**Hand-over after the visit to a supplier of office and classroom equipment**

The customer wants a desktop pen plotter: a machine that writes and draws on A4 with ordinary pens. Its buyers are schools, and small offices that address cards and fill in forms by "hand". They want to see the sheet while it is being drawn. They will sell about 1,000 a year under their own label.

What they ask for:

- The pen reaches the whole of an ISO 216 A4 sheet, 297 x 210 mm. Stiff card must work as well as paper, and must not be bent.
- Pens from 7 to 15 mm across the barrel, and tools up to 0.2 kg.
- Drawing speed 200 mm/s. A closed outline should meet itself within 0.2 mm.
- When the machine is parked and switched off, the pen stays clear of the paper.
- Desk space at most 450 mm wide and 400 mm deep, leads apart, at any position of the pen.
- At most 4.5 kg, so that a pupil can carry it.
- It runs from the customer's stock adapter, 12 V and 24 W, with a 5.5 x 2.1 mm plug. The computer end is USB, with a type B socket on the machine.
- Dry rooms with paper dust, two hours a day, for three years.

Works cost should stay under 150 euros, with no more than 5,000 euros for tooling.

We would build it in a general light-engineering shop with lathes, mills, saws, laser, press brake, welding and a paint line. Suppliers nearby do injection moulding, die casting, printing in plastic, extrusion, stamping, rubber, springs, plating, anodising and circuit boards. Catalogue motion parts arrive within a week.

---

## What the sheet and the pen ask for

The pen needs a little more than 297 x 210 mm of travel; I take 300 x 212. To reach 200 mm/s within 5 mm it must accelerate at 0.2² / (2 x 0.005) = 4 m/s². I allow 0.8 kg for the carriage with a 0.2 kg tool, and 1.2 kg for everything that travels front to back. Both are estimates until parts are weighed. The forces are then 3.2 N across and 4.8 N front to back.

These are small. Stiffness, squareness and cost will decide more than power.

## Choices that set the layout

| Question | Taken | Rejected | Why it loses |
|---|---|---|---|
| What moves? | Pen, over a still sheet | Rollers that feed the sheet | The sheet needs 210 mm on each side of the pen line: 420 mm, over the 400 allowed. Card would bend |
| Front-to-back drive | A motor on each side | One motor and a cross shaft | 10 N would do, but squareness would hang on how two pulleys were clamped |
| Track across | One 20 x 20 grooved profile | Two 8 mm rods | The rods sag 0.10 mm under 8 N, the profile 0.02 mm |
| Pen lift | Motor and crank | Solenoid | It heats while holding, and drops the pen when switched off |
| Base | Folded steel | Moulded plastic | A mould for a 384 x 315 mm deck breaks the tooling limit |

Steel would also let magnets hold the paper, but I use none: a pupil could swallow loose magnets, and two of them can pinch and pierce the gut. Knobs 20 mm high would also stand in the way of a pen that lifts only 10. The bed has a washable low-tack face instead.

## Guides below the deck, paper above

Guide rods beside the sheet would collect paper dust and get in the way of hands. I put them under the deck. Two thin uprights carry the beam and pass through slots 3.2 mm wide, with 0.6 mm free on each side of the 2 mm steel. Most of the sheet stays in view as it is drawn, since the beam's centre runs 52 mm behind the pen.

Each side runs on an 8 mm hardened rod in a 45 mm ball bush. With the carriage at one end, that rod carries about 9 N and sags 9 x 312³ / (48 x 205,000 x 201) = 0.14 mm. This is vertical, so the pen's float absorbs it.

The rods are round, so each truck could roll on its own. The beam ties them into a portal. Half the sideways force bends each upright by 1.6 x 54³ / (3 x 205,000 x 16.7) = 0.025 mm.

All four motors are the same NEMA 17 type, 23 mm long and 0.13 N m, which keeps buying simple. The rear pair sit on the deck with their shafts down. Their length matters: the carriage's wheel bolts pass over them at 25 mm.

A 20-tooth GT2 pulley moves its belt 40 mm a turn, so 200 mm/s is 300 rpm. At half the holding torque a motor gives 0.065 / 0.00637 = 10 N. The worst side, with the carriage at that end, needs 3.8 N, and the carriage 3.2 N.

## One beam for wheels, belt and stops

Four acetal V-wheels run in the beam's front and rear grooves. The front pair sit on eccentric spacers that take out play. The cross belt lies in the rear groove, clamped at both ends; it rises under the rear wheels and loops round the carriage motor's pulley. A finger in the top groove meets rubber at each end before a wheel can hit an upright.

## Finding zero and square

Each side has its own roller switch, and each rear motor has its own driver. At start each motor runs to its switch, which squares the gantry. The truck's ramped flank passes across the roller, so an overrun does not press the switch further. The cross axis does the same with a round collar on the beam, drilled 1 mm off centre so that turning it sets the switch.

## A pen that floats, and stays up

The pen slide runs on a 7 mm miniature rail. A roller on a 10 mm crank lifts it by a ledge. To draw, the crank drops 16 degrees below level and the roller leaves the ledge, so the pen rests on the paper under the weight of pen and slide and a 0.3 N spring.

Lifting the heaviest tool takes (0.24 kg x 9.81 + 0.5 N) x 10 mm = 0.029 N m, against 0.065. The crank parks at 102 degrees, past top centre, against a rubber bumper. The slide's weight then holds it there without current, and the same bumper gives the crank its zero, saving a switch.

## Making 1,000 a year without moulds

| Pieces | Material | Process | What it asks of the shape |
|---|---|---|---|
| Deck, board cover | DC01, 1.5 mm | Laser, fold, powder coat | Open corners; rod seats reamed after folding |
| Uprights, carriage plate | S235, 2 mm | Laser, fold, powder coat | Bend radius 2 mm |
| Head plate | Stainless 304, 2 mm | Laser, polish | Flat |
| Switch plates, belt clamps | S355, 2 mm | Laser | Flat |
| Foot brackets | DC01, 3 mm | Laser, fold | One bend |
| Beam | 6063-T6 profile | Saw, tap, anodise | All work at the ends |
| Idler blocks | 6061-T6 flat bar | Saw, tap | Plain block, usable either way up |
| Trucks, guard, crank, slide, pen clamp | 6061-T6 | Mill | Two or three set-ups |
| Collar, wheel standoffs | 6061-T6 bar | Turn | Round |
| Thumb screw, eccentric spacers | Stainless 303 bar | Turn | Spacers keep a hexagon for the spanner |
| Belt pads; switch shim | Stainless 304, 0.6 mm; DC01, 2.5 mm | Laser | Flat |
| Pen spring | Stainless 304 wire | Coil | A loop at each end |
| Guide rods | Hardened shaft | Cut, tap | Soft core for the thread |
| Buffers | NBR tube and cord | Cut | Constant section |
| Bed | PET, 0.5 mm, bought with a washable low-tack face | Steel-rule die | Plain rectangle |
| Controller | FR4, four layers | Board supplier | One board, all sockets on it |

Motors, pulleys, belts, bushes, wheels, rail, switches, stop button and fasteners are bought.

## Leads

One controller board hangs under vents at the rear, with the 5.5 x 2.1 mm adapter socket and the type B USB socket behind openings in the rear skirt. The rear motors' leads drop through grommets beside them. The stop button's lead runs back under the deck in three clips and reaches the board from the left. The carriage harness rises through the right grommet, is clamped at both ends and arches freely behind the machine. That is cheaper than a cable chain, but with the pen toward the rear left it stands about 95 mm behind the deck.

## Assembly and service

1. Fit grommets, stop button, rear motors and side switches to the deck.
2. Build each truck with bush, belt and upright; lift it through its slot and push the rod in from the rear.
3. Hang the idler blocks, tension the belts with the screws in the front skirt, and clamp.
4. Build the carriage, roll it on to the beam, and fix the beam between the uprights.
5. Thread the cross belt, set wheels and switches, then fit board, leads and cover.
6. Bond the bed; add the pen.

For service the board cover drops off after four screws, and the side belts' tension is reset from outside.

## Check against the brief

| Target | Verdict |
|---|---|
| Whole A4 sheet | Met: the travel is 300 x 212 mm for a sheet of 297 x 210, and nothing lies on the sheet. A clip would cover about 10 mm of the left edge along its length, and each magnetic knob a spot, so a washable low-tack face on the bed holds the sheet; its grip, its clean release of card and its life in paper dust are to be tested. With a 10 mm pen there is only 1 mm to spare at front and rear before the buffers; a 15 mm barrel sits 2.9 mm further forward and loses 1.9 mm at the rear edge, a 7 mm one loses 0.7 mm at the front, and shifting the sheet cures that. For this the bed reaches 2 mm in front of the sheet; with 1 mm, the sheet shifted for the 15 mm barrel would hang 0.9 mm over its edge |
| Card | Lies flat. Knobs on it would pass only 1.5 mm under the head and so allow about 1 mm of thickness; the low-tack face leaves nothing standing on it, but its grip on stiff card is to be tested |
| 7 to 15 mm, 0.2 kg | Met: the clamp's bore is 15.5 mm, its 14 mm screw needs 13.7 mm to reach a 7 mm barrel, and lifting the tool takes 0.029 of 0.065 N m |
| 200 mm/s | Not shown yet. On estimated masses, acceleration takes 3.8 of 10 N at the worst side, which leaves 6 N for friction; that friction, and the motors' torque at 300 rpm on 12 V, are to be measured |
| Outline closes within 0.2 mm | To be tested. A sixteenth step is 0.0125 mm |
| Pen up when parked and off | Met, 9.8 mm. If power fails during a stroke, the pen stays down |
| 450 x 400 mm | Missed by 42 mm in depth, unless the carriage harness counts as a lead: about 397 x 347, with spare belt tail and thumb screw, but 347 + 95 = 442 deep with the harness. The buyer is to say; if it doesn't count, cable chains must carry it, one along the beam and one in the 450 - 397 = 53 mm left beside the deck. Their bend radius, brackets and way past the uprights are still to be worked out, and the model doesn't have them |
| 4.5 kg | Met: 3.7 kg, estimated |
| 12 V, 24 W | To be tested with all four motors held; if they draw more, the drivers' limit of 1 A a phase must come down, and the forces be worked out again |
| Dust, three years | Bearings are shielded; wheel and belt wear to be tested |
| 150 euros | Not costed. One motor type, stock profile and flat blanks serve it, but the parts list must be priced for 1,000 a year before release |
| 5,000 euros of tooling | Not costed. The only form tool is the bed's steel-rule die, for which a price is to be asked |

Weak spots, all of them still open:

- Pen force follows pen weight, from about 0.8 N with a gel pen to 2.7 N with a 0.2 kg tool. If trials show that this harms nibs or paper, the slide needs a spring that carries part of the weight.
- There are no encoders, so a lost step shows only at the next homing. The controller must therefore home before every sheet.
- There is no guard over the gantry, and the two rear motors can press on a pupil's fingers with 2 x 20 = 40 N. The power switch cuts all drives but sits at the rear, so a red stop button on the front edge cuts them too. They stay off until the machine is switched off and on again. It is a plain button, without the latching mushroom head of an emergency stop. A risk assessment for use by pupils must decide whether the machine needs a guard, less motor current or a true emergency stop; until then it can't be released.

design.py (build123d, millimetres) builds the pieces and their assembly, and ends with product, the parts list, where each made piece names the folder of its shop programs. Its other words: bodies: what moves as one, the first standing still; joins: how the copies of a body hold; joints: a tree, each at 0 in the pose drawn; stops: copies that meet at the end of a range; couples: gears, screws, belts and cables; followers: pushed along until they touch; springs: their two ends; cables: drawn only; order: each copy with the way it comes from, and how far; show: about six seconds of the product at work; in_place: wound, tied or threaded where it sits; yearly: how many are made in a year; spec: the ratings, loads, sizes and flows of such a product; drives: what moves each axis; tools: tool points with their payload. Part 1 of 3:

FILE: design.py
"""A4 flatbed pen plotter: a folded steel deck, a belt-driven gantry, a V-wheel carriage and a crank-lifted pen."""
import math

from build123d import *


# Heights count from the deck's top, y from its front edge; on the carriage, x and y count from the pen's axis.
M3_CLEAR, M4_CLEAR, M5_CLEAR = 3.4, 4.5, 5.5
THIN, THICK, HEAVY = 1.5, 2, 3  # the sheet gauges; each is bent at a radius of one thickness
LEAD_IN, PLAY = 0.3, 0.05

# Deck
DECK_W, DECK_D, SKIRT = 384, 315, 22
CORNER_GAP, SKIRT_CORNER = 0.3, 1.5
DECK_Z = 30
FOOT_D, FOOT_TREAD, FOOT_H, FOOT_SEAT, FOOT_SINK, FOOT_WASHER = 12, 10, 6, 2.2, 6.8, (8.4, 3.3, 1)
SLOT_W, SLOT_FRONT, SLOT_REAR = 3.2, 40, 283
VENT_COUNT, VENT_PITCH, VENT_W, VENT_L, VENT_Y = 9, 4.5, 2, 28, 279
GROMMET_X, GROMMET_Y, GROMMET_HOLE, GROMMET_BORE, GROMMET_LIP = 118, 296, 18, 14, 2.5  # the leads' board plugs, 11 across corners, pass the bore
ANCHOR_Z, ANCHOR_L = -10, 10  # the standoff on the rear skirt that carries the harness's lower clip
LEAD_D, SENSE_D = 2.2, 1.4  # the leads of motors and switches
LEAD_CLIP, LEAD_CLIP_X, LEAD_CLIP_EYE = 10, 102, 9.5
BRACKET_L, BRACKET_LEG, BRACKET_H, BRACKET_CORNER, BRACKET_TRAVEL = 30, 18, 20, 11, 1
BRACKET_Z = FOOT_H - DECK_Z
SKIRT_X = DECK_W / 2 - THIN
FOOT_IN, FOOT_Y = 12, THIN + BRACKET_L / 2
SIDE_SCREW_Z = -11
STOP_X, STOP_Z, STOP_HOLE = -120, -12.5, 12.2  # the stop button in the front skirt
STOP_D, STOP_BODY, STOP_SLEEVE, STOP_DEEP, STOP_NUT, STOP_RIM, STOP_CAP = 12, 12, 8, 18, 2.5, (15, 2), (11, 7)
STOP_CLIP_X, STOP_CLIP_Y = -135, (60, 145, 230)  # its lead passes the board cover on the left

# Bed, whose low-tack face holds the sheet
BED_W, BED_D, BED_T, BED_Y = 300, 213, 0.5, 106.5  # takes an ISO 216 A4 sheet, 297 x 210, and lets it be shifted 2 forward for thick pens
SHEET_Y = 107
TICK_PITCH, TICK_L, TICK_W, TICK_DEEP, TICKS_ACROSS, TICKS_ALONG = 10, 2.5, 0.3, 0.3, 30, 21
RULE_X, RULE_Y = BED_W / 2 + 1.75, BED_Y + BED_D / 2 + 1.75  # the cross rule lies behind the bed, clear of the front bend

# NEMA 17 stepper
MOTOR_SIDE, MOTOR_L, MOTOR_CORNER, MOTOR_CAP = 42.3, 23, 4.5, 7
MOTOR_PITCH, MOTOR_PILOT, PILOT_HOLE, MOTOR_THREAD = 31, 22, 22.3, 4.5
SHAFT_D, SHAFT_L, SHAFT_FLAT = 5, 20, 2
SOCKET_Z, SOCKET_OUT, PLUG_OUT = -18.5, 4, 29
POLES, YOKE_BORE, STATOR_BORE, POLE_W, SHOE_W, COIL_R, COIL = 8, 36, 22, 3, 7, 14.8, (4.6, 8)
ROTOR_D, ROTOR_CUP, ROTOR_MAGNET = 21.6, 4, (18, 1)
BEARING_D, BEARING_W, INNER_RING = 16, 5, 8  # 625 ball bearing, in the motors and the wheels
MOTOR_HOLES = [(x * MOTOR_PITCH / 2, y * MOTOR_PITCH / 2) for x in (-1, 1) for y in (-1, 1)]

# GT2 belt, 2 mm pitch, on 20-tooth pulleys
BELT_PITCH, BELT_W, BELT_BACK, BELT_LAND, BELT_TIP = 2, 6, 0.35, 0.25, 0.95
PULLEY_TEETH, PULLEY_D, PULLEY_HUB, PULLEY_FACE, PULLEY_FLANGE = 20, 16, 7, 7, 1
PITCH_R = PULLEY_TEETH * BELT_PITCH / (2 * math.pi)
PULLEY_MID = PULLEY_HUB + PULLEY_FLANGE + PULLEY_FACE / 2

# Y axis
Y_MOTOR_X, Y_MOTOR_Y = 156, 292
IDLER_Y, IDLER_D, IDLER_L, IDLER_RACE, IDLER_FLANGE = 24, 18, 9, 5, 0.6
ROD_X, ROD_Z = 174, -14
ROD_D, ROD_L, ROD_THREAD, ROD_DRILL, ROD_SEAT = 8, DECK_D, 8, 10.5, 8.03  # screwed to the front skirt, free to slide in the rear one
BUSH_D, BUSH_L, BUSH_SPAN, BUSH_GROOVE, BUSH_GROOVE_D = 15, 45, 35, 1.1, 14.3  # LM8LUU ball bush in an H7 seat
CIRCLIP_T, CIRCLIP_BACK, CIRCLIP_LUG, CIRCLIP_GAP, CIRCLIP_EYE = 1, 2.2, 3.6, 3.3, 1.7  # DIN 471 15 x 1
BEAM_FRONT, BEAM_REAR = 53, 265  # ends of the beam centre's travel
BUSH_Y = (DECK_D - BEAM_FRONT - BEAM_REAR) / 2
BUFFER_D, BUFFER_BORE, BUFFER_L = 13, 7.5, BEAM_FRONT + BUSH_Y - BUSH_L / 2 - THIN
BLOCK_W, BLOCK_L, BLOCK_T, BLOCK_MID = 18, 38, -ROD_Z - IDLER_L / 2 - THIN, -5  # idler block
BLOCK_PITCH, BLOCK_TRAVEL = 28, 3
TENSION_X, TENSION_Z, TENSION_THREAD, TENSION_DRILL = 146, -THIN - BLOCK_T / 2, 10, 12  # the screws in the front skirt that draw the idler blocks forward
UPRIGHT_X, UPRIGHT_W = 183, 25
TRUCK_W, TRUCK_H, TRUCK_L, TRUCK_CHAMFER = 21.2, 18, BUSH_SPAN - 2 * BUSH_GROOVE, 2
TRUCK_GROOVE, TRUCK_GROOVE_W = 0.9, 6.6  # the clamp squeezes twelve teeth of the belt by 0.4
TRUCK_RAMP, TRUCK_RAMP_ANGLE = 3, 30  # leads the home switch's roller on to the inner face
TRUCK_IN = UPRIGHT_X - TRUCK_W - ROD_X  # the truck's inner face, from the rod
TRUCK_SCREW_X, TRUCK_SCREW_PITCH, TRUCK_THREAD, TRUCK_DRILL = -9, 20, 4.8, 5.6
CLAMP_W, CLAMP_H, CLAMP_ARM, CLAMP_EAR, CLAMP_PITCH = 24, 17.4, 7.4, 9, 12  # belt clamp
SHELF_L, SHELF_W, SHELF_Z, SHELF_PLAY = 25, 30, ROD_Z - TRUCK_H / 2 - THICK, 0.6  # the upright's folded foot

# Beam: V-slot profile 20 x 20, slot 6, core for M5
BEAM, BEAM_Z, BEAM_CORE, BEAM_CORNER, BEAM_THREAD = 20, 40, 4.2, 1.5, 12
BEAM_TOP = BEAM_Z + BEAM / 2
GROOVE_FLOOR, GROOVE_LIP = 3.9, 8.2
GROOVE = [(GROOVE_FLOOR, 2.85), (6.55, 5.5), (GROOVE_LIP, 5.5), (GROOVE_LIP, 3.2), (8.4, 3.2), (BEAM / 2, 4.8)]
WHEEL_NOTCH = (2.6, 11)
BELT_WINDOW, BELT_WINDOW_Y = (3.2, 7), 5.9
NUT_L, NUT_X, NUT_BODY, NUT_NECK = 6, 179.7, 2.3, 0.7  # slot nuts
PAD_L, PAD_W, PAD_T, BELT_SQUEEZE = 6.5, 6.5, 0.6, 0.25  # each set screw turns on a pad, which squeezes the X belt over its whole width
BEAM_PIN, BEAM_PIN_L, BEAM_PIN_AT, BEAM_PIN_HOLE = 2, 10, 7.7, 2.5  # keeps the beam from turning on its one end screw
TAIL_Y, TAIL_L, BIGHT_X = 5.9, 20, 25  # the X belt's spare tail, and where it leaves the groove under the carriage

# Carriage
PEN_X, PEN_Y, PEN_LIFT = -104, 183, 5
X_TRAVEL = 300
BEAM_OFFSET = 52
WHEEL_D, WHEEL_W, WHEEL_TREAD, WHEEL_SHIM, WHEEL_ROW = 24, 10, 5.6, 1, 20
WHEEL_HUB = 2 * BEARING_W + WHEEL_SHIM
FRONT_WHEEL_X, FRONT_WHEEL_Y = 31, BEAM_OFFSET - WHEEL_ROW
REAR_WHEEL_X, REAR_WHEEL_Y = 20.5, BEAM_OFFSET + WHEEL_ROW
PLATE_TOP, PLATE_FRONT, PLATE_REAR, PLATE_SIDE, EAR_R = 60, 26.5, 96, 28, 7.5
PLATE_Z = PLATE_TOP - THICK
TAB_W, TAB_DROP, TAB_RELIEF = 35, 24, 2.5  # the relief holes take the tips of the rail's screws
POST_W, POST_H, POST_HOLE_Z, POST_CORNER = 12, 25, 76, 3  # the harness post
X_MOTOR_Y = 72
MOTOR_SPACER = (6, 3.2, 3)  # lifts the X motor over the heads of the rear wheel bolts
X_MOTOR_Z = PLATE_TOP + MOTOR_SPACER[2]
SPACER_AF, SPACER_HEX, SPACER_NOSE, SPACER_BOSS, SPACER_BOSS_H, SPACER_SEAT = 10, 7, 8, 7.75, 1.8, 8
SPACER_L, SPACER_BORE, ECCENTRIC = PLATE_Z - BEAM_Z - WHEEL_HUB / 2, 5.1, 0.5
STANDOFF_D = 10
FINGER_X, FINGER_D, FINGER_L, FINGER_GAP = -6, 4, 16, 0.5  # runs in the beam's top groove and meets a buffer at each end
CORD, CORD_L = 5, 10  # square rubber of 90 Shore A: full speed squeezes it by 1.2, and the wheels stay 0.4 from the uprights
CORD_X = [FINGER_X + s * (X_TRAVEL + FINGER_D + CORD_L) / 2 for s in (-1, 1)]
STRIKER_X, BACKSTOP_X = CORD_X[0] - (CORD_L + NUT_L) / 2, CORD_X[1] + (CORD_L + NUT_L) / 2  # a slot nut backs each buffer
HARNESS_D, HARNESS_CLIP, HARNESS_BAND = 6, 11, 1.2

# Home switches with roller levers. Their cams pass across the rollers, so no overrun presses them further
# From the holes to the roller's top, Y trips at 14.8 and bottoms at 14; X trips at 12.03 and bottoms at 11.47
Y_SWITCH = dict(case=(19.8, 10.2, 6.4), foot=2.9, pitch=9.5, hole=2.35, hinge=(-8.6, 7.6), lever=(16, 0.3, 3.6), tab=(0.5, 6.4, 3.2), tabs=(-8, 0.8, 8), pressed=14.4)
X_SWITCH = dict(case=(12.8, 6.5, 5.8), foot=1.5, pitch=6.5, hole=2.05, hinge=(-5.4, 5.3), lever=(10.8, 0.3, 3.2), tab=(0.5, 3.5, 1.2), tabs=(-5.08, 0, 5.08), pressed=11.75)
LEVER_SLOPE, LEVER_SWING, LEVER_ROLLER, LEVER_RISE = 12.5, 10.5, 4.8, 3.4
Y_SWITCH_AT = (ROD_X + TRUCK_IN - Y_SWITCH["pressed"], 267)  # each trips 2 before its truck meets the buffer
MOUNT_X, MOUNT_Y, MOUNT_PITCH, MOUNT_W, MOUNT_LEG, MOUNT_TRAVEL = 146, 260, 22, 8, 6, 1.4  # its plate, and the deck's slots in which that is set
STRIKER_D, STRIKER_H = 8, 4  # the collar on the beam that works the X switch
STRIKER_BORE, STRIKER_THROW = 4.1, 1  # it is drilled off centre, so that turning it sets how far the roller is pressed
X_SWITCH_AT = (-15, BEAM_OFFSET - STRIKER_D / 2 - X_SWITCH["pressed"])  # it trips 1 to 2 before the finger meets the buffer
SHIM = (13, 6, 2.5)  # brings its roller down to the collar

# Pen lift; the slide's heights hold with the pen on the paper
LIFT_AXIS = 81.5
HEAD_W, HEAD_KNEE, HEAD_BOTTOM, HEAD_TOE = 42, 44, 22, 24
HEAD_FACE = PLATE_FRONT - THICK
GUARD_W, GUARD_T, GUARD_LOW = 32, 8, 40
GUARD_HOLES = [(x, z) for x in (-13, 13) for z in (41, 50)]
CHAMBER_D, CHANNEL_W, RAIL_ROOM, GUARD_NOTCH, CUTTER_R = 28, 20, 9, 7, 1.75
GUARD_PIN, GUARD_PIN_L, GUARD_PIN_AT, GUARD_PIN_HOLE = 2, 10, (-13, 75), 2.4  # clocks the guard on the head plate
RAIL_L, RAIL_Z, RAIL_PITCH, RAIL_H, RAIL_TOP, RAIL_SEAT = 38, 46.5, 15, 8, 4.8, 2.5  # MGN7 rail, cut to length
RUNNER_L, RUNNER_Z, RUNNER_PITCH = 22.5, 40.5, (12, 8)  # MGN7C block
LIFT, LIFT_SPARE, PEN_FLOAT = 10, 1, 1.5  # to draw, the crank's roller sinks below the ledge and the pen follows the paper
CRANK_R, CRANK_HUB, CRANK_TIP, CRANK_T, CRANK_GAP, CRANK_BORE, CRANK_BOSS = LIFT, 13, 6, 7, 0.5, 5.02, (5, 1.1)
CRANK_LEAN = math.degrees(math.asin((CRANK_HUB - CRANK_TIP) / 2 / CRANK_R))
CRANK_DRAW, CRANK_UP, CRANK_PARK = -16, 90, 102  # degrees above level; parked past centre on its bumper, the crank has its datum and holds the pen up without power
CRANK_POSE = round(math.degrees(math.asin(PEN_LIFT / CRANK_R)))
ROLLER_D, ROLLER_W, ROLLER_BORE, ROLLER_RACE = 10, 4, 3, 5.2  # 623 ball bearing
BUMPER_D, BUMPER_TOP, BUMPER_H, BUMPER_ALONG = 6, 5, 2, 7
SLIDE_W, SLIDE_HEAD_W, SLIDE_T, SLIDE_PAD = 18, 22, 8, 1
SLIDE_BOTTOM, SLIDE_PAD_TOP, SLIDE_SHOULDER, SLIDE_TOP = 33, 47, 64, 101
SHAFT_SLOT, LEDGE_CORNER, LEDGE_LEFT, LEDGE_H, LEDGE_DEEP = 9, 2.7, 9, 24.5, 6.8  # shaft and roller stay 2 from the side walls
SPRING_X, SPRING_DEPTH, SPRING_LOW, SPRING_HIGH = -13.5, 3.5, 57, 94  # it is hooked on a screw in the guard and on one in the slide
SPRING_D, SPRING_WIRE, SPRING_COILS, SPRING_FREE = 3.4, 0.25, 54, 20  # pulls 0.3 N with the pen down
PEG_D, PEG_L, PEG_OUT, PEG_THREAD, PEG_DRILL = 2, 10, 5.5, 5.5, 6.5  # those two screws
SPRING_L = SPRING_HIGH + PEN_LIFT - SPRING_LOW - PEG_D
M2_CLEAR, M2_HEAD, RUNNER_SINK, RING_SINK = 2.3, 4.2, 4, 3.5  # counterbores in the slide
SLIDE_FACE = HEAD_FACE - RAIL_H - SLIDE_T
PEN_D, PEN_L = 10, 141
RING_BORE, RING_D, RING_H, RING_Z, RING_VEE = 15.5, 19, 8, 51, 120
RING_Y = -(RING_BORE - PEN_D) / 2 / math.sin(math.radians(RING_VEE / 2))
RING_BOSS_W, RING_BOSS_Y, RING_SCREW_PITCH, RING_FILLET = 8, -15.5, 12, 3.2
RING_THREAD, RING_DRILL = 4.2, 5
THUMB_D, THUMB_H, THUMB_L, THUMB_EDGE, THUMB_RELIEF = 11, 5, 14, 0.5, (3, 1.5)

# Controller
BOARD_W, BOARD_D, BOARD_T, BOARD_Y, BOARD_CORNER = 150, 62, 1.6, 281, 2
POST_L, COVER_POST_L, COVER_POST_STUD, COVER_POST_THREAD = 15, 5, 6, 3.5
BOARD_TOP = -THIN - POST_L
BOARD_HOLES = [(x, y) for x in (-37, 37) for y in (262, 305)]
DC_X, DC_Z, USB_X, USB_Z = -18, BOARD_TOP + 6.5, 20, BOARD_TOP + 5.5
POWER_X, POWER_Z, PAUSE_X, PAUSE_Z = -56, BOARD_TOP + 3.5, 56, BOARD_TOP + 4
SOCKET_FACE = DECK_D - THIN - 0.5
POWER_ROW, POWER_PITCH, POWER_HOLE = SOCKET_FACE - 7.5, 4.7, 1.6  # the power switch's pins
HEADER_X = 73
MOTOR_HEADERS = [(-1, 280), (1, 280), (1, 304), (1, 292)]  # side and y: left Y, right Y, X, lift
SWITCH_HEADERS = [(-1, 266), (1, 260), (1, 269), (-1, 257)]  # left Y home, right Y home, X home, stop button
COVER_W, COVER_FRONT, COVER_REAR, COVER_DROP = 260, 244, DECK_D - THIN, BOARD_T - BOARD_TOP + COVER_POST_L + THIN
COVER_HOLES, COVER_CLEAR, COVER_VENT_Y = BOARD_HOLES[::2], 4, 284
COVER_TAB_X, COVER_TAB_W, COVER_TAB_H, COVER_WALL_H = 100, 20, 19, 22
DC_SOCKET, USB_SOCKET, DC_BARREL, USB_MOUTH, PLUG_DEPTH, PLUG_GRIP = (9, 14, 11), (12, 16, 11), 5.5, (8, 7.3), 9, 0.04
PLUG_NECK, PLUG_BODY, PLUG_L = 2.5, 20, 32
PH_PITCH, PH_DEPTH, PH_HEIGHT, PH_WALL, PH_REACH, PH_COLLAR = 2, 7.6, 4.8, 0.6, 5, 2  # JST PH

# Standard parts
BUTTON_HEADS = {3: (5.7, 1.65, 2), 4: (7.6, 2.2, 2.5), 5: (9.5, 2.75, 3)}  # ISO 7380: head, height, key
CAP_HEADS = {2: (3.8, 2, 1.5)}  # ISO 4762
WAFER_HEAD, WAFER_CROSS = (4, 0.5), (1.6, 0.4, 0.9)  # M2 with a cross recess; under the Y switches it clears the belt's edge by 0.6
HEXAGONS = {3: 5.5, 4: 7, 12: 14}  # across the flats of nuts and standoffs
WASHERS = {4: (9, 4.3, 0.8), 5: (10, 5.3, 1)}  # ISO 7089: outside, bore, height
CLINCH_BODIES, CLINCH_HOLES, CLINCH_SHANK = {3: (6.3, 1.5), 4: (7.9, 2)}, {3: 4.2, 4: 5.4}, 0.9  # self-clinching nuts

UP = (Align.CENTER, Align.CENTER, Align.MIN)
DOWN = (Align.CENTER, Align.CENTER, Align.MAX)
SIDES = (-1, 1)


def bend(corner, first, second, t, length):
    """A right-angle bend. corner: the middle of the line where the outer faces would meet; first, second: the ways of the two legs."""
    plane = Plane(corner, x_dir=first, z_dir=Vector(first).cross(Vector(second)))
    with BuildPart() as part:
        with BuildSketch(plane):
            with Locations((2 * t, 2 * t)):
                Circle(2 * t)
                Circle(t, mode=Mode.SUBTRACT)
            Rectangle(2 * t, 2 * t, align=Align.MIN, mode=Mode.INTERSECT)
        extrude(amount=length / 2, both=True)
    return part.part


def span(x0, x1, y0, y1):
    """A rectangle given by its sides."""
    return Face(Wire.make_polygon([(x0, y0), (x1, y0), (x1, y1), (x0, y1)]))


# ---------------------------------------------------------------- base

def deck_top():
    with BuildSketch() as top:
        with Locations((0, DECK_D / 2)):
            Rectangle(DECK_W - 4 * THIN, DECK_D - 4 * THIN)
        for side in SIDES:
            with Locations((side * (UPRIGHT_X + THICK / 2), (SLOT_FRONT + SLOT_REAR) / 2)):
                SlotOverall(SLOT_REAR - SLOT_FRONT, SLOT_W, rotation=90, mode=Mode.SUBTRACT)
            with Locations((side * Y_MOTOR_X, Y_MOTOR_Y)):
                Circle(PILOT_HOLE / 2, mode=Mode.SUBTRACT)
                with Locations(*MOTOR_HOLES):
                    Circle(M3_CLEAR / 2, mode=Mode.SUBTRACT)
            with Locations((side * Y_MOTOR_X, IDLER_Y)), GridLocations(0, BLOCK_PITCH, 1, 2):
                SlotCenterToCenter(BLOCK_TRAVEL, M4_CLEAR, rotation=90, mode=Mode.SUBTRACT)
            with Locations((side * GROMMET_X, GROMMET_Y)):
                Circle(GROMMET_HOLE / 2, mode=Mode.SUBTRACT)
            with Locations((side * MOUNT_X, MOUNT_Y)), GridLocations(MOUNT_PITCH, 0, 2, 1):
                SlotCenterToCenter(MOUNT_TRAVEL, M3_CLEAR, mode=Mode.SUBTRACT)
        with Locations(*BOARD_HOLES):
            Circle(M3_CLEAR / 2, mode=Mode.SUBTRACT)
        with Locations((0, VENT_Y)), GridLocations(VENT_PITCH, 0, VENT_COUNT, 1):
            SlotOverall(VENT_L, VENT_W, rotation=90, mode=Mode.SUBTRACT)
    return top.sketch


def end_skirt(rear):
    with BuildSketch() as skirt:
        add(span(-DECK_W / 2, DECK_W / 2, -SKIRT, -2 * THIN))
        fillet(skirt.vertices().group_by(Axis.Y)[0], SKIRT_CORNER)
        with Locations((0, ROD_Z)), GridLocations(2 * ROD_X, 0, 2, 1):
            Circle((ROD_SEAT if rear else M4_CLEAR) / 2, mode=Mode.SUBTRACT)
        if rear:  # openings for plugs and controls
            with Locations((DC_X, DC_Z)):
                Circle(3.75, mode=Mode.SUBTRACT)
            with Locations((USB_X, USB_Z)):
                RectangleRounded(10, 9, 1, mode=Mode.SUBTRACT)
            with Locations((POWER_X, POWER_Z)):
                RectangleRounded(9.5, 5.5, 1, mode=Mode.SUBTRACT)
            with Locations((PAUSE_X, PAUSE_Z)):
                Circle(2.5, mode=Mode.SUBTRACT)
            with Locations((0, SIDE_SCREW_Z)), GridLocations(2 * COVER_TAB_X, 0, 2, 1):
                Circle(COVER_CLEAR / 2, mode=Mode.SUBTRACT)
            with Locations((GROMMET_X + HARNESS_CLIP, ANCHOR_Z)):
                Circle(M4_CLEAR / 2, mode=Mode.SUBTRACT)
        else:
            with Locations((0, TENSION_Z)), GridLocations(2 * TENSION_X, 0, 2, 1):
                Circle(M3_CLEAR / 2, mode=Mode.SUBTRACT)
            with Locations((STOP_X, STOP_Z)):
                Circle(STOP_HOLE / 2, mode=Mode.SUBTRACT)
    return skirt.sketch


def side_skirt():
    with BuildSketch() as skirt:
        add(span(THIN + CORNER_GAP, DECK_D - THIN - CORNER_GAP, -SKIRT, -2 * THIN))
        fillet(skirt.vertices().group_by(Axis.Y)[0], SKIRT_CORNER)
        with Locations((FOOT_Y, SIDE_SCREW_Z), (DECK_D - FOOT_Y, SIDE_SCREW_Z)):
            SlotCenterToCenter(BRACKET_TRAVEL, M3_CLEAR, rotation=90, mode=Mode.SUBTRACT)
    return skirt.sketch


def rules():
    """The ticks behind the bed and at its right, by which the paper is set."""
    with BuildSketch() as ticks:
        with Locations((0, RULE_Y)), GridLocations(TICK_PITCH, 0, TICKS_ACROSS, 1):
            Rectangle(TICK_W, TICK_L)
        with Locations((RULE_X, SHEET_Y)), GridLocations(0, TICK_PITCH, 1, TICKS_ALONG):
            Rectangle(TICK_L, TICK_W)
    return ticks.sketch


def make_deck():
    with BuildPart() as deck:
        extrude(deck_top(), amount=-THIN)
        add(bend((0, 0, 0), (0, 1, 0), (0, 0, -1), THIN, DECK_W - 4 * THIN))
        add(bend((0, DECK_D, 0), (0, -1, 0), (0, 0, -1), THIN, DECK_W - 4 * THIN))
        extrude(Plane.XZ * end_skirt(False), amount=THIN, dir=(0, 1, 0))
        extrude(Plane.XZ.offset(-DECK_D) * end_skirt(True), amount=THIN, dir=(0, -1, 0))
        for side in SIDES:
            add(bend((side * DECK_W / 2, DECK_D / 2, 0), (-side, 0, 0), (0, 0, -1), THIN, DECK_D - 4 * THIN))
            extrude(Plane.YZ.offset(side * DECK_W / 2) * side_skirt(), amount=THIN, dir=(-side, 0, 0))
        extrude(rules(), amount=-TICK_DEEP, mode=Mode.SUBTRACT)
    return deck.part


def make_foot_bracket():
    """An angle in each corner of the deck. Its slot in the skirt levels the foot."""
    with BuildPart() as bracket:
        add(bend((0, 0, 0), (-1, 0, 0), (0, 0, 1), HEAVY, BRACKET_L))
        with BuildSketch() as sole:
            add(span(-BRACKET_LEG, -2 * HEAVY, -BRACKET_L / 2, BRACKET_L / 2))
            chamfer(sole.vertices().group_by(Axis.X)[0], BRACKET_CORNER)
            with Locations((-FOOT_IN, 0)):
                Circle(3 / 2, mode=Mode.SUBTRACT)
        extrude(amount=HEAVY)
        with BuildSketch(Plane.YZ):
            add(span(-BRACKET_L / 2, BRACKET_L / 2, 2 * HEAVY, BRACKET_H))
            with Locations((0, SIDE_SCREW_Z - BRACKET_Z)):
                Circle(3 / 2, mode=Mode.SUBTRACT)
        extrude(amount=-HEAVY)
    return bracket.part


def cover_floor():
    with BuildSketch() as floor:
        add(span(-COVER_W / 2 + 2 * THIN, COVER_W / 2 - 2 * THIN, COVER_FRONT + 2 * THIN, COVER_REAR - 2 * THIN))
        with Locations((0, COVER_VENT_Y)), GridLocations(2 * VENT_PITCH, 0, VENT_COUNT, 1):
            SlotOverall(VENT_L, 2 * VENT_W, rotation=90, mode=Mode.SUBTRACT)
        with Locations(*COVER_HOLES):
            Circle(COVER_CLEAR / 2, mode=Mode.SUBTRACT)
    return floor.sketch


def make_board_cover():
    """A tray under the controller and its leads, on two standoffs and two rear tabs; it comes straight down between the belts."""
    low, wide = 2 * THIN - COVER_DROP, COVER_W - 4 * THIN
    with BuildPart() as cover:
        extrude(Plane.XY.offset(-COVER_DROP) * cover_floor(), amount=THIN, dir=(0, 0, 1))
        add(bend((0, COVER_FRONT, -COVER_DROP), (0, 1, 0), (0, 0, 1), THIN, wide))
        extrude(Plane.XZ.offset(-COVER_FRONT) * span(-wide / 2, wide / 2, low, COVER_WALL_H - COVER_DROP), amount=THIN, dir=(0, 1, 0))
        for side in SIDES:
            add(bend((side * COVER_TAB_X, COVER_REAR, -COVER_DROP), (0, -1, 0), (0, 0, 1), THIN, COVER_TAB_W))
            with BuildSketch(Plane.XZ.offset(-COVER_REAR)):
                with Locations((side * COVER_TAB_X, 0)):
                    add(span(-COVER_TAB_W / 2, COVER_TAB_W / 2, low, COVER_TAB_H - COVER_DROP))
                with Locations((side * COVER_TAB_X, SIDE_SCREW_Z)):
                    Circle(CLINCH_HOLES[3] / 2, mode=Mode.SUBTRACT)
            extrude(amount=THIN)
    return cover.part


def make_bed():
    """A white sheet whose washable low-tack face holds the paper; its grid is only printed, on the back."""
    with BuildPart() as bed:
        Box(BED_W, BED_D, BED_T, align=UP)
    return bed.part


def make_foot():
    with BuildPart() as foot:
        Cone(FOOT_TREAD / 2, FOOT_D / 2, FOOT_H, align=DOWN)
        with Locations(Location((0, 0, -FOOT_H), (180, 0, 0))):
            CounterBoreHole(FOOT_WASHER[1] / 2, FOOT_SINK / 2, FOOT_H - FOOT_SEAT)
        add(make_foot_washer(), mode=Mode.SUBTRACT)
    return foot.part


def make_foot_washer():
    with BuildPart() as washer:
        with Locations((0, 0, -FOOT_SEAT)):
            add(tube(*FOOT_WASHER))
    return washer.part


def make_grommet():
    """Pushed in from above; its tapered lip springs out under the deck."""
    with BuildPart() as grommet:
        Cylinder(GROMMET_HOLE / 2 + 2, 2, align=UP)
        Cylinder(GROMMET_HOLE / 2, THIN, align=DOWN)
        with Locations((0, 0, -THIN)):
            Cone(GROMMET_HOLE / 2 - 0.7, GROMMET_HOLE / 2 + 0.7, GROMMET_LIP, align=DOWN)
        Hole(GROMMET_BORE / 2)
        fillet(grommet.edges().group_by(Axis.Z)[-1], 1)
    return grommet.part


def make_lead_clip():
    """Stuck under the deck, it grips a lead that runs along its own x."""
    with BuildPart() as clip:
        Box(LEAD_CLIP, LEAD_CLIP, 1, align=UP)
        with BuildSketch(Plane.YZ):
            Rectangle(2, LEAD_CLIP_EYE, align=(Align.CENTER, Align.MIN))
            with Locations((0, LEAD_CLIP_EYE)):
                Circle(LEAD_D / 2 + 1)
                Circle(LEAD_D / 2, mode=Mode.SUBTRACT)
                Rectangle(1.2, LEAD_D + 1, align=(Align.CENTER, Align.MIN), mode=Mode.SUBTRACT)
        extrude(amount=3, both=True)
    return clip.part


# ---------------------------------------------------------------- motors, pulleys and belts

def motor_outline():
    with BuildSketch() as outline:
        Rectangle(MOTOR_SIDE, MOTOR_SIDE)
        chamfer(outline.vertices(), MOTOR_CORNER)
        with Locations(*MOTOR_HOLES):
            Circle(3 / 2, mode=Mode.SUBTRACT)
    return outline.sketch


def make_motor_case():
    """Both end caps. The flange (NEMA 17) lies on z = 0 and the shaft points up."""
    with BuildPart() as case:
        extrude(motor_outline(), amount=-MOTOR_L)
        Cylinder(MOTOR_PILOT / 2, 2, align=UP)
        with Locations((0, -(MOTOR_SIDE + SOCKET_OUT) / 2, SOCKET_Z)):
            Box(16, SOCKET_OUT, 5)
        with Locations((0, 0, -MOTOR_L / 2)):
            Box(MOTOR_SIDE, MOTOR_SIDE, MOTOR_L - 2 * MOTOR_CAP, mode=Mode.SUBTRACT)
            Cylinder(YOKE_BORE / 2, MOTOR_L - 8, mode=Mode.SUBTRACT)
        with Locations((0, 0, 1)):
            Cylinder(BEARING_D / 2, MOTOR_L + 0.5, align=DOWN, mode=Mode.SUBTRACT)
        Hole(9 / 2)
        with Locations(*[(x, y, -MOTOR_L) for x, y in MOTOR_HOLES]):
            Cylinder(5.6 / 2, 2, align=UP, mode=Mode.SUBTRACT)
    return case.part


def make_motor_stator():
    with BuildPart() as stator:
        with BuildSketch(Plane.XY.offset(-MOTOR_CAP)):
            add(motor_outline())
            Circle(YOKE_BORE / 2, mode=Mode.SUBTRACT)
            with PolarLocations(COIL_R, POLES):
                Rectangle((YOKE_BORE - STATOR_BORE) / 2, POLE_W)
            with PolarLocations(STATOR_BORE / 2, POLES):
                Rectangle(2.8, SHOE_W)
            Circle(STATOR_BORE / 2, mode=Mode.SUBTRACT)
        extrude(amount=2 * MOTOR_CAP - MOTOR_L)
    return stator.part


def make_motor_windings():
    with BuildPart() as windings:
        with Locations((0, 0, -MOTOR_L / 2)), PolarLocations(COIL_R, POLES):
            Box(*COIL, MOTOR_L - 2 * MOTOR_CAP + COIL[1] - POLE_W)
            Box(COIL[0], POLE_W, MOTOR_L - 2 * MOTOR_CAP, mode=Mode.SUBTRACT)
    return windings.part


def make_motor_bearings():
    with BuildPart() as bearings:
        with Locations((0, 0, -1.5), (0, 0, 3 - MOTOR_L)):
            Cylinder(BEARING_D / 2, BEARING_W)
        Hole((SHAFT_D + PLAY) / 2)
    return bearings.part


def make_motor_ties():
    """The four screws that tie the caps together."""
    with BuildPart() as ties:
        with Locations(*[(x, y, 0.2 - MOTOR_L) for x, y in MOTOR_HOLES]):
            Cylinder(5.2 / 2, 1.8, align=UP)
            Cylinder(3 / 2, MOTOR_L - MOTOR_THREAD - 0.4, align=UP)
            Box(3, 0.7, 1.2, align=UP, mode=Mode.SUBTRACT)
            Box(0.7, 3, 1.2, align=UP, mode=Mode.SUBTRACT)
    return ties.part


def make_motor_rotor():
    with BuildPart() as rotor:
        with Locations((0, 0, SHAFT_L)):
            Cylinder(SHAFT_D / 2, SHAFT_L + MOTOR_L - 0.5, align=DOWN)
        chamfer(rotor.edges().sort_by(Axis.Z)[-1], LEAD_IN)
        with Locations((0, 0, -MOTOR_L / 2)):
            Cylinder(ROTOR_MAGNET[0] / 2, ROTOR_MAGNET[1])
            with Locations(*[(0, 0, s * (ROTOR_CUP + ROTOR_MAGNET[1]) / 2) for s in SIDES]):
                Cylinder(ROTOR_D / 2, ROTOR_CUP)
        with Locations((SHAFT_FLAT, 0, 3)):
            Box(1, SHAFT_D, SHAFT_L, align=(Align.MIN, Align.CENTER, Align.MIN), mode=Mode.SUBTRACT)
    return rotor.part


def make_motor_plug():
    """JST PH, six ways, keyed."""
    with BuildPart() as plug:
        with BuildSketch(Plane.XZ.offset(MOTOR_SIDE / 2 + SOCKET_OUT)):
            with Locations((0, SOCKET_Z)):
                Rectangle(14, 4.5)
                with Locations((0, -2.5)):
                    Rectangle(6, 1)
        extrude(amount=PLUG_OUT - MOTOR_SIDE / 2 - SOCKET_OUT)
    return plug.part


def pulley_teeth():
    with BuildSketch() as teeth:
        Circle(PITCH_R - BELT_LAND)
        with PolarLocations(PITCH_R, PULLEY_TEETH):
            SlotOverall(2 * BELT_TIP + 0.2, 1.3, mode=Mode.SUBTRACT)
    return teeth.sketch


def make_pulley():
    with BuildPart() as pulley:
        Cylinder(PULLEY_D / 2, PULLEY_HUB + PULLEY_FLANGE, align=UP)
        extrude(Plane.XY.offset(PULLEY_MID) * pulley_teeth(), amount=PULLEY_FACE / 2, both=True)
        with Locations((0, 0, PULLEY_MID + PULLEY_FACE / 2)):
            Cylinder(PULLEY_D / 2, PULLEY_FLANGE, align=UP)
        Hole(SHAFT_D / 2)
        with Locations(*[Location((0, 0, PULLEY_HUB / 2), turn) for turn in ((0, 90, 0), (-90, 0, 0))]):
            Cylinder(3 / 2, PULLEY_D, align=UP, mode=Mode.SUBTRACT)
    return pulley.part


def make_idler():
    with BuildPart() as idler:
        extrude(pulley_teeth(), amount=PULLEY_FACE / 2, both=True)
        with Locations(*[(0, 0, side * (PULLEY_FACE + IDLER_FLANGE) / 2) for side in SIDES]):
            Cylinder(IDLER_D / 2, IDLER_FLANGE)
        Hole((IDLER_RACE + PLAY) / 2)
    return idler.part


def tube(outer, inner, length):
    with BuildPart() as part:
        Cylinder(outer / 2, length, align=UP)
        Hole(inner / 2)
    return part.part


def make_idler_race():
    return tube(IDLER_RACE, 3 + PLAY, IDLER_L)


def toothed_side(pitch_line):
    """Corners of a belt's teeth, which stand to the right of its pitch line; a gap lies at the start."""
    shape = [(0.4, BELT_LAND), (0.7, BELT_TIP), (1.3, BELT_TIP), (1.6, BELT_LAND)]
    edges, corners, start = pitch_line.order_edges(), [], 0
    count = round(pitch_line.length / BELT_PITCH)
    for edge in edges:
        length = edge.length
        for along, depth in ((k * BELT_PITCH + u - start, d) for k in range(count) for u, d in shape):
            if 0 <= along < length:
                corners.append(edge.position_at(along / length) + edge.tangent_at(along / length).cross(Vector(0, 0, depth)))
        start += length
    return corners


def make_y_belt():
    """Endless, from the idler at the origin to the motor's pulley."""
    between = Y_MOTOR_Y - IDLER_Y
    with BuildLine() as pitch_line:
        Line((-PITCH_R, 1), (-PITCH_R, between))
        ThreePointArc((-PITCH_R, between), (0, between + PITCH_R), (PITCH_R, between))
        Line((PITCH_R, between), (PITCH_R, 0))
        ThreePointArc((PITCH_R, 0), (0, -PITCH_R), (-PITCH_R, 0))
        Line((-PITCH_R, 0), (-PITCH_R, 1))
    back = Pos(0, between / 2) * SlotCenterToCenter(between, 2 * (PITCH_R + BELT_BACK), rotation=90)
    with BuildPart() as belt:
        extrude(Face(back.wire(), [Wire.make_polygon(toothed_side(pitch_line.wire()))]), amount=BELT_W / 2, both=True)
    return belt.part


RUN_Y = WHEEL_ROW - WHEEL_D / 2 - BELT_BACK  # the X belt's pitch line under the rear wheels, from the beam's centre
CLAMPED_Y = GROOVE_FLOOR + BELT_TIP


def open_belt(back, pitch_line):
    with BuildPart() as belt:
        with BuildSketch(Plane.XY.offset(-BELT_W / 2)):
            with BuildLine():
                add(back)
                Polyline(back @ 0, *toothed_side(pitch_line), back @ 1)
            make_face()
        extrude(amount=BELT_W, dir=(0, 0, 1))
    return belt.part


def make_x_belt():
    """The standing part of the X belt, which lies in the beam's rear groove and is clamped at both ends."""
    def line(out):
        left, right = ([(s * (UPRIGHT_X + tail), TAIL_Y + out), (s * (UPRIGHT_X + THICK), TAIL_Y + out), (s * (NUT_X + PAD_L / 2), CLAMPED_Y + out)] for s, tail in zip(SIDES, (TAIL_L, 5)))
        return Wire.make_polygon(left + right[::-1], close=False)

    return open_belt(line(BELT_BACK), line(0))


def make_x_belt_bight():
    """The travelling part of the same belt: it rises out of the groove under the rear wheels and passes round the pulley."""
    wheel_r, rise = WHEEL_D / 2 + BELT_BACK, X_MOTOR_Y - BEAM_OFFSET
    wrap = math.asin((wheel_r + PITCH_R) / REAR_WHEEL_X)

    def line(out):
        on_wheel = [(s * (REAR_WHEEL_X - (wheel_r - out) * math.sin(wrap)), WHEEL_ROW - (wheel_r - out) * math.cos(wrap)) for s in SIDES]
        on_pulley = [(s * (PITCH_R + out) * math.sin(wrap), rise + (PITCH_R + out) * math.cos(wrap)) for s in SIDES]
        with BuildLine() as path:
            for s, wheel, pulley in zip(SIDES, on_wheel, on_pulley):
                under = (s * REAR_WHEEL_X, RUN_Y + out)
                Line((s * BIGHT_X, CLAMPED_Y + BELT_BACK + BELT_TIP + out), under)  # its ends lie on the standing part
                RadiusArc(under, wheel, s * (wheel_r - out))
                Line(wheel, pulley)
            RadiusArc(*on_pulley, PITCH_R + out)
        return path.wire()

    return open_belt(line(BELT_BACK), line(0))


def make_belt_pad():
    with BuildPart() as pad:
        with BuildSketch():
            RectangleRounded(PAD_L, PAD_W, 0.5)
        extrude(amount=PAD_T)
    return pad.part


# ---------------------------------------------------------------- Y axis and gantry

def make_guide_rod():
    with BuildPart() as rod:
        Cylinder(ROD_D / 2, ROD_L, align=UP)
        chamfer(rod.edges().filter_by(GeomType.CIRCLE), LEAD_IN)
        with Locations(Location((0, 0, 0), (180, 0, 0))):
            CounterBoreHole(3.3 / 2, 4 / 2, ROD_THREAD, ROD_DRILL)
    return rod.part


def make_rod_buffer():
    return tube(BUFFER_D, BUFFER_BORE, BUFFER_L)


def make_ball_bush():
    with BuildPart() as bush:
        Cylinder(BUSH_D / 2, BUSH_L, align=UP)
        chamfer(bush.edges().filter_by(GeomType.CIRCLE), LEAD_IN)
        with Locations(*[(0, 0, (BUSH_L + s * (BUSH_SPAN - BUSH_GROOVE)) / 2) for s in SIDES]):
            Cylinder(BUSH_D / 2, BUSH_GROOVE, mode=Mode.SUBTRACT)
            Cylinder(BUSH_GROOVE_D / 2, BUSH_GROOVE)
        with Locations((0, 0, 0), (0, 0, BUSH_L)):  # the seals lie a little inside the sleeve
            Cylinder(12.2 / 2, 0.9, mode=Mode.SUBTRACT)
        Hole((ROD_D + PLAY) / 2)
    return bush.part


def make_circlip():
    """It thins toward its lugs, which point to -y."""
    inner, across = BUSH_GROOVE_D / 2, (CIRCLIP_GAP + CIRCLIP_LUG) / 2
    with BuildPart() as ring:
        with BuildSketch():
            with Locations((0, 0.2 * CIRCLIP_BACK)):
                Circle(inner + 0.8 * CIRCLIP_BACK)
            Rectangle(CIRCLIP_GAP + 2 * CIRCLIP_LUG, BUSH_D, align=(Align.CENTER, Align.MAX))
            Circle(inner + CIRCLIP_LUG, mode=Mode.INTERSECT)
            Circle(inner, mode=Mode.SUBTRACT)
            Rectangle(CIRCLIP_GAP, BUSH_D, align=(Align.CENTER, Align.MAX), mode=Mode.SUBTRACT)
            with Locations((0, -math.sqrt((inner + CIRCLIP_LUG / 2) ** 2 - across ** 2))), GridLocations(2 * across, 0, 2, 1):
                Circle(CIRCLIP_EYE / 2, mode=Mode.SUBTRACT)
        extrude(amount=CIRCLIP_T / 2, both=True)
    return ring.part


def make_idler_block():
    """Its screw draws it forward in the deck's slots until the belt has about 12 N; then it is clamped. The left one is turned over."""
    with BuildPart() as block:
        with Locations((BLOCK_MID, 0)):
            Box(BLOCK_W, BLOCK_L, BLOCK_T)
        Hole(3 / 2)
        with GridLocations(0, BLOCK_PITCH, 1, 2):
            Hole(4 / 2)
        with Locations(Location((TENSION_X - Y_MOTOR_X, -BLOCK_L / 2, 0), (90, 0, 0))):
            CounterBoreHole(2.5 / 2, 3 / 2, TENSION_THREAD, TENSION_DRILL)
    return block.part


def truck_section():
    with BuildSketch() as section:
        add(span(TRUCK_IN, TRUCK_IN + TRUCK_W, -TRUCK_H / 2, TRUCK_H / 2))
        chamfer(section.vertices().group_by(Axis.X)[-1], TRUCK_CHAMFER)
    return section.sketch


def make_truck():
    """Its inner face, with a ramp at each end, is the cam of the home switch."""
    with BuildPart() as truck:
        extrude(Plane.XZ * truck_section(), amount=TRUCK_L / 2, both=True)
        Cylinder(BUSH_D / 2, TRUCK_L, rotation=(90, 0, 0), mode=Mode.SUBTRACT)
        chamfer(truck.edges().filter_by(GeomType.CIRCLE), LEAD_IN)
        with Locations((TRUCK_IN, 0, 0)):
            Box(2 * TRUCK_GROOVE, TRUCK_L, TRUCK_GROOVE_W, mode=Mode.SUBTRACT)
        with Locations(*[Location((TRUCK_IN + TRUCK_RAMP, s * TRUCK_L / 2), -s * TRUCK_RAMP_ANGLE) for s in SIDES]):
            Box(TRUCK_RAMP, TRUCK_L, TRUCK_H, align=(Align.MAX, Align.CENTER, Align.CENTER), mode=Mode.SUBTRACT)
        clamp_holes = [Location((TRUCK_IN, 0, s * CLAMP_PITCH / 2), (0, -90, 0)) for s in SIDES]
        shelf_holes = [Location((TRUCK_SCREW_X, s * TRUCK_SCREW_PITCH / 2, -TRUCK_H / 2), (180, 0, 0)) for s in SIDES]
        with Locations(*clamp_holes, *shelf_holes):
            CounterBoreHole(2.5 / 2, 3 / 2, TRUCK_THREAD, TRUCK_DRILL)
    return truck.part


def make_belt_clamp():
    """A cross; its arms lie along the belt and pass under the idler block."""
    with BuildPart() as clamp:
        with BuildSketch() as cross:
            Rectangle(CLAMP_W, CLAMP_ARM)
            Rectangle(CLAMP_EAR, CLAMP_H)
            fillet(cross.vertices(), 1)
            with GridLocations(0, CLAMP_H, 1, 2):
                SlotCenterToCenter(CLAMP_H - CLAMP_PITCH, M3_CLEAR, rotation=90, mode=Mode.SUBTRACT)
        extrude(amount=THICK)
    return clamp.part


def upright_leg():
    front, rear, fold = -BEAM / 2, UPRIGHT_W - BEAM / 2, SHELF_Z + 2 * THICK
    toe, heel, shoulder = BUSH_Y - SHELF_W / 2, BUSH_Y + SHELF_W / 2, ROD_Z + TRUCK_H / 2
    with BuildSketch() as leg:
        Polygon((rear, BEAM_TOP), (front, BEAM_TOP), (front, shoulder), (toe, ROD_Z), (toe, fold), (heel, fold), (heel, ROD_Z), (rear, shoulder), align=None)
        fillet(leg.vertices().group_by(Axis.Y)[-1], BEAM_CORNER)
        with Locations((BEAM_PIN_AT, BEAM_Z - BEAM_PIN_AT)):
            Circle(BEAM_PIN_HOLE / 2, mode=Mode.SUBTRACT)
        with Locations((0, BEAM_Z)):
            Circle(M5_CLEAR / 2, mode=Mode.SUBTRACT)
        with Locations((BELT_WINDOW_Y, BEAM_Z)):
            RectangleRounded(*BELT_WINDOW, 0.4, mode=Mode.SUBTRACT)
        with Locations((-BEAM / 2, BEAM_Z)):  # lets the front wheel reach the beam's end
            RectangleRounded(2 * WHEEL_NOTCH[0], WHEEL_NOTCH[1], 1, mode=Mode.SUBTRACT)
    return leg.sketch


def upright_shelf():
    with BuildSketch() as shelf:
        add(span(THICK - SHELF_L, -THICK, BUSH_Y - SHELF_W / 2, BUSH_Y + SHELF_W / 2))
        with Locations((ROD_X + TRUCK_SCREW_X - UPRIGHT_X, BUSH_Y)), GridLocations(0, TRUCK_SCREW_PITCH, 1, 2):
            SlotCenterToCenter(SHELF_PLAY, M3_CLEAR, mode=Mode.SUBTRACT)
    return shelf.sketch


def make_right_upright():
    with BuildPart() as upright:
        extrude(Plane.YZ * upright_leg(), amount=THICK, dir=(1, 0, 0))
        add(bend((THICK, BUSH_Y, SHELF_Z), (-1, 0, 0), (0, 0, 1), THICK, SHELF_W))
        extrude(Plane.XY.offset(SHELF_Z) * upright_shelf(), amount=THICK, dir=(0, 0, 1))
    return upright.part


def make_left_upright():
    with BuildPart() as upright:
        mirror(make_right_upright(), about=Plane.YZ)
    return upright.part


def beam_section():
    with BuildSketch() as section:
        RectangleRounded(BEAM, BEAM, BEAM_CORNER)
        with PolarLocations(0, 4):
            Polygon(*[(u, -v) for u, v in GROOVE], *GROOVE[::-1], align=None, mode=Mode.SUBTRACT)
        Circle(BEAM_CORE / 2, mode=Mode.SUBTRACT)
    return section.sketch


def make_beam():
    with BuildPart() as beam:
        extrude(Plane.YZ * beam_section(), amount=UPRIGHT_X, both=True)
        with Locations(*[Location((s * UPRIGHT_X, 0, 0), (0, s * 90, 0)) for s in SIDES]):
            Hole(5 / 2, BEAM_THREAD)
        with Locations(*[Location((s * UPRIGHT_X, BEAM_PIN_AT, -BEAM_PIN_AT), (0, s * 90, 0)) for s in SIDES]):
            Hole(BEAM_PIN / 2, BEAM_PIN_L)
    return beam.part

def make_slot_nut():
    """For slot 6; its shoulders lie on z = 0."""
    half = [(3.4, -NUT_BODY), (4.8, -1), (4.8, 0), (2.9, 0), (2.9, NUT_NECK)]
    with BuildPart() as nut:
        with BuildSketch(Plane.YZ):
            Polygon(*half, *[(-u, v) for u, v in half[::-1]], align=None)
        extrude(amount=NUT_L / 2, both=True)
        Hole(4 / 2)
    return nut.part


def make_beam_buffer():
    with BuildPart() as buffer:
        Box(CORD_L, CORD, CORD, align=UP)
    return buffer.part


def make_home_striker():
    """Its thick side faces the carriage. It is turned forward until the switch just trips, then 20 degrees on, and clamped at 0.4 N m with thread lock."""
    with BuildPart() as striker:
        Cylinder(STRIKER_D / 2, STRIKER_H, align=UP)
        with Locations((-STRIKER_THROW, 0)):
            Hole(STRIKER_BORE / 2)
    return striker.part


# ---------------------------------------------------------------- carriage

RAIL_HOLES = [(0, RAIL_Z + s * RAIL_PITCH / 2) for s in SIDES]
X_SWITCH_HOLES = [(X_SWITCH_AT[0] + s * X_SWITCH["pitch"] / 2, X_SWITCH_AT[1]) for s in SIDES]
POST_Y = PLATE_REAR - POST_W / 2


def carriage_floor():
    root, seat = PLATE_FRONT + 2 * THICK, FRONT_WHEEL_X - ECCENTRIC
    half = [(TAB_W / 2, root), (TAB_W / 2, root + 1), (TAB_W / 2 + THICK, root + 1), (TAB_W / 2 + THICK, PLATE_FRONT + 0.5), (HEAD_W / 2 + 1, PLATE_FRONT + 0.5),
            (HEAD_W / 2 + 4, FRONT_WHEEL_Y - EAR_R), (seat + EAR_R + 1, FRONT_WHEEL_Y - EAR_R), (PLATE_SIDE, PLATE_REAR - POST_W - THICK), (PLATE_SIDE - 2 * THICK, PLATE_REAR)]
    with BuildSketch() as floor:
        Polygon(*half, *[(-x, y) for x, y in half[::-1]], align=None)
        fillet(floor.vertices().filter_by(lambda v: abs(v.X) > seat + EAR_R), EAR_R - 0.5)
        add(span(PLATE_SIDE - 2 * THICK, PLATE_SIDE, PLATE_REAR - POST_W, PLATE_REAR), mode=Mode.SUBTRACT)
        add(span(PLATE_SIDE - 2 * THICK - 1, PLATE_SIDE, PLATE_REAR - POST_W - THICK, PLATE_REAR - POST_W), mode=Mode.SUBTRACT)
        with Locations((0, FRONT_WHEEL_Y)), GridLocations(2 * seat, 0, 2, 1):
            Circle(SPACER_SEAT / 2, mode=Mode.SUBTRACT)
        with Locations((0, X_MOTOR_Y)):
            Circle(PILOT_HOLE / 2, mode=Mode.SUBTRACT)
            with Locations(*MOTOR_HOLES):
                Circle(M3_CLEAR / 2, mode=Mode.SUBTRACT)
    return floor.sketch


def make_carriage_plate():
    """A tab folded down at the front takes the head plate; a post folded up at the right takes the harness clip."""
    with BuildPart() as plate:
        extrude(carriage_floor(), amount=THICK, dir=(0, 0, 1))
        with Locations((0, REAR_WHEEL_Y, 0)), GridLocations(2 * REAR_WHEEL_X, 0, 2, 1):
            Hole(SPACER_BORE / 2)
        with Locations(*X_SWITCH_HOLES):
            Hole(2 / 2)
        with Locations((FINGER_X, BEAM_OFFSET)):
            Hole(FINGER_D / 2)
        add(bend((0, PLATE_FRONT, THICK), (0, 1, 0), (0, 0, -1), THICK, TAB_W))
        with BuildSketch(Plane.XZ.offset(-PLATE_FRONT)):
            add(span(-TAB_W / 2, TAB_W / 2, THICK - TAB_DROP, -THICK))
            with Locations(*[(x, z - PLATE_Z) for x, z in GUARD_HOLES]):
                Circle(CLINCH_HOLES[3] / 2, mode=Mode.SUBTRACT)
            with Locations(*[(x, z - PLATE_Z) for x, z in RAIL_HOLES]):
                Circle(TAB_RELIEF / 2, mode=Mode.SUBTRACT)
        extrude(amount=-THICK)
        add(bend((PLATE_SIDE, POST_Y, 0), (-1, 0, 0), (0, 0, 1), THICK, POST_W))
        with BuildSketch(Plane.YZ.offset(PLATE_SIDE)) as post:
            add(span(PLATE_REAR - POST_W, PLATE_REAR, 2 * THICK, POST_H))
            fillet(post.vertices().group_by(Axis.Y)[-1], POST_CORNER)
            with Locations((POST_Y, POST_HOLE_Z - PLATE_Z)):
                Circle(CLINCH_HOLES[4] / 2, mode=Mode.SUBTRACT)
        extrude(amount=-THICK)
    return plate.part


def make_eccentric_spacer():
    with BuildPart() as spacer:
        with BuildSketch():
            RegularPolygon(SPACER_AF / 2, 6, major_radius=False)
        extrude(amount=-SPACER_HEX)
        Cylinder(SPACER_NOSE / 2, SPACER_L, align=DOWN)
        Cylinder(SPACER_BOSS / 2, SPACER_BOSS_H, align=UP)
        chamfer([spacer.edges().sort_by(Axis.Z)[end] for end in (0, -1)], LEAD_IN)
        with Locations((ECCENTRIC, 0, 0)):
            Hole(SPACER_BORE / 2)
    return spacer.part


def make_wheel_standoff():
    """The rear wheel's bolt clamps it between plate and wheel; its nose bears on the inner ring only."""
    with BuildPart() as standoff:
        Cylinder(STANDOFF_D / 2, SPACER_HEX, align=DOWN)
        Cylinder(SPACER_NOSE / 2, SPACER_L, align=DOWN)
        chamfer(standoff.edges().sort_by(Axis.Z)[0], LEAD_IN)
        Hole(SPACER_BORE / 2)
    return standoff.part


def make_motor_spacer():
    return tube(*MOTOR_SPACER)


def make_v_wheel():
    with BuildPart() as wheel:
        Cylinder(WHEEL_D / 2, WHEEL_W)
        chamfer(wheel.edges().filter_by(GeomType.CIRCLE), (WHEEL_W - WHEEL_TREAD) / 2)
        Hole(BEARING_D / 2)
        Cylinder(BEARING_D / 2, WHEEL_SHIM)  # the rib between the outer rings
        Hole(BEARING_D / 2 - 1)
    return wheel.part


def make_wheel_outer_races():
    """The outer rings and shields of the wheel's two 625 bearings."""
    with BuildPart() as races:
        with Locations(*[(0, 0, s * (BEARING_W + WHEEL_SHIM) / 2) for s in SIDES]):
            Cylinder(BEARING_D / 2, BEARING_W)
        with Locations(*[(0, 0, s * WHEEL_HUB / 2) for s in SIDES]):
            Cylinder(13.5 / 2, 0.6, mode=Mode.SUBTRACT)
        Hole((INNER_RING + PLAY) / 2)
    return races.part


def make_wheel_inner_races():
    """Both inner rings and the shim between them."""
    return tube(INNER_RING, 5 + PLAY, WHEEL_HUB)


def make_harness_clip():
    """A P-clip: the screw hole lies at the origin, the cable runs along y."""
    with BuildPart() as clip:
        with BuildSketch(Plane.XZ):
            add(span(-5, HARNESS_CLIP, 0, 2 * HARNESS_BAND))
            with Locations((HARNESS_CLIP, HARNESS_D / 2 + HARNESS_BAND)):
                Circle(HARNESS_D / 2 + HARNESS_BAND)
                Circle(HARNESS_D / 2, mode=Mode.SUBTRACT)
        extrude(amount=5, both=True)
        Hole(4.4 / 2)
    return clip.part


# ---------------------------------------------------------------- home switches

def switch_case(size):
    """The origin lies midway between the holes, and the lever at +y."""
    with BuildPart() as case:
        with Locations((0, -size["foot"])):
            Box(*size["case"], align=(Align.CENTER, Align.MIN, Align.CENTER))
            with Locations(*[(x, 0) for x in size["tabs"]]):
                Box(*size["tab"], align=(Align.CENTER, Align.MAX, Align.CENTER))
        with GridLocations(size["pitch"], 0, 2, 1):
            Hole(size["hole"] / 2)
        with Locations(size["hinge"]):
            Cylinder(0.65, size["lever"][2] + 0.2, mode=Mode.SUBTRACT)
    return case.part


def switch_lever(size):
    reach, t, width = size["lever"]
    with BuildPart() as lever:
        with Locations(Location(size["hinge"], LEVER_SLOPE)):
            Cylinder(0.6, width)
            Box(reach, t, width, align=(Align.MIN, Align.CENTER, Align.CENTER))
            with Locations(*[(reach, -t / 2, s * (width - t) / 2) for s in SIDES]):
                Box(2, LEVER_RISE + 0.9, t, align=(Align.CENTER, Align.MIN, Align.CENTER))
            with Locations((reach, LEVER_RISE)):
                Cylinder(LEVER_ROLLER / 2, width - 2 * t)
    return lever.part


def make_home_switch():
    return switch_case(Y_SWITCH)


def make_switch_lever():
    return switch_lever(Y_SWITCH)


def make_x_home_switch():
    return switch_case(X_SWITCH)


def make_x_switch_lever():
    return switch_lever(X_SWITCH)


MOUNT_HOLES = [(s * MOUNT_PITCH / 2, 0) for s in SIDES]
Y_SWITCH_HOLES = [(Y_SWITCH_AT[0] - MOUNT_X, Y_SWITCH_AT[1] - MOUNT_Y + s * Y_SWITCH["pitch"] / 2) for s in SIDES]


def make_switch_plate():
    """Carries a Y home switch under the deck. With the gantry home, it is slid out until the roller bottoms on a 0.4 feeler, and clamped."""
    x, y = Y_SWITCH_HOLES[1]
    with BuildPart() as plate:
        with BuildSketch() as tee:
            Rectangle(MOUNT_PITCH + MOUNT_W, MOUNT_W)
            add(span(x - MOUNT_LEG / 2, x + MOUNT_LEG / 2, 0, y + MOUNT_LEG / 2))
            fillet(tee.vertices(), 1)
        extrude(amount=THICK)
        with Locations(*MOUNT_HOLES):
            Hole(3 / 2)
        with Locations(*Y_SWITCH_HOLES):
            Hole(2 / 2)
    return plate.part


def make_switch_shim():
    length, width, t = SHIM
    with BuildPart() as shim:
        with BuildSketch():
            RectangleRounded(length, width, 1)
            with GridLocations(X_SWITCH["pitch"], 0, 2, 1):
                Circle(2.5 / 2, mode=Mode.SUBTRACT)
        extrude(amount=t)
    return shim.part


# ---------------------------------------------------------------- pen lift

def head_blank():
    top = LIFT_AXIS + HEAD_W / 2
    half = [(HEAD_TOE / 2, HEAD_BOTTOM), (HEAD_W / 2, HEAD_KNEE), (HEAD_W / 2, top)]
    with BuildSketch() as blank:
        Polygon(*half, *[(-x, y) for x, y in half[::-1]], align=None)
        for height, radius in ((HEAD_KNEE, 50), (HEAD_BOTTOM, 14), (top, 2)):
            fillet(blank.vertices().filter_by(lambda v: abs(v.Y - height) < 0.01), radius)
        with Locations((0, LIFT_AXIS)):
            Circle(PILOT_HOLE / 2, mode=Mode.SUBTRACT)
            with Locations(*MOTOR_HOLES):
                Circle(M3_CLEAR / 2, mode=Mode.SUBTRACT)
        with Locations(*GUARD_HOLES):
            Circle(M3_CLEAR / 2, mode=Mode.SUBTRACT)
    return blank.sketch


def make_head_plate():
    with BuildPart() as plate:
        extrude(head_blank(), amount=THICK, dir=(0, 0, 1))
        with Locations(*RAIL_HOLES):
            Hole(2 / 2)
        with Locations(GUARD_PIN_AT):
            Hole(GUARD_PIN_HOLE / 2)
    return plate.part


STOP_WALL = Location((0, LIFT_AXIS), CRANK_PARK - CRANK_LEAN) * Pos(0, CRANK_HUB / 2 + BUMPER_H)  # x runs along the parked crank's flank
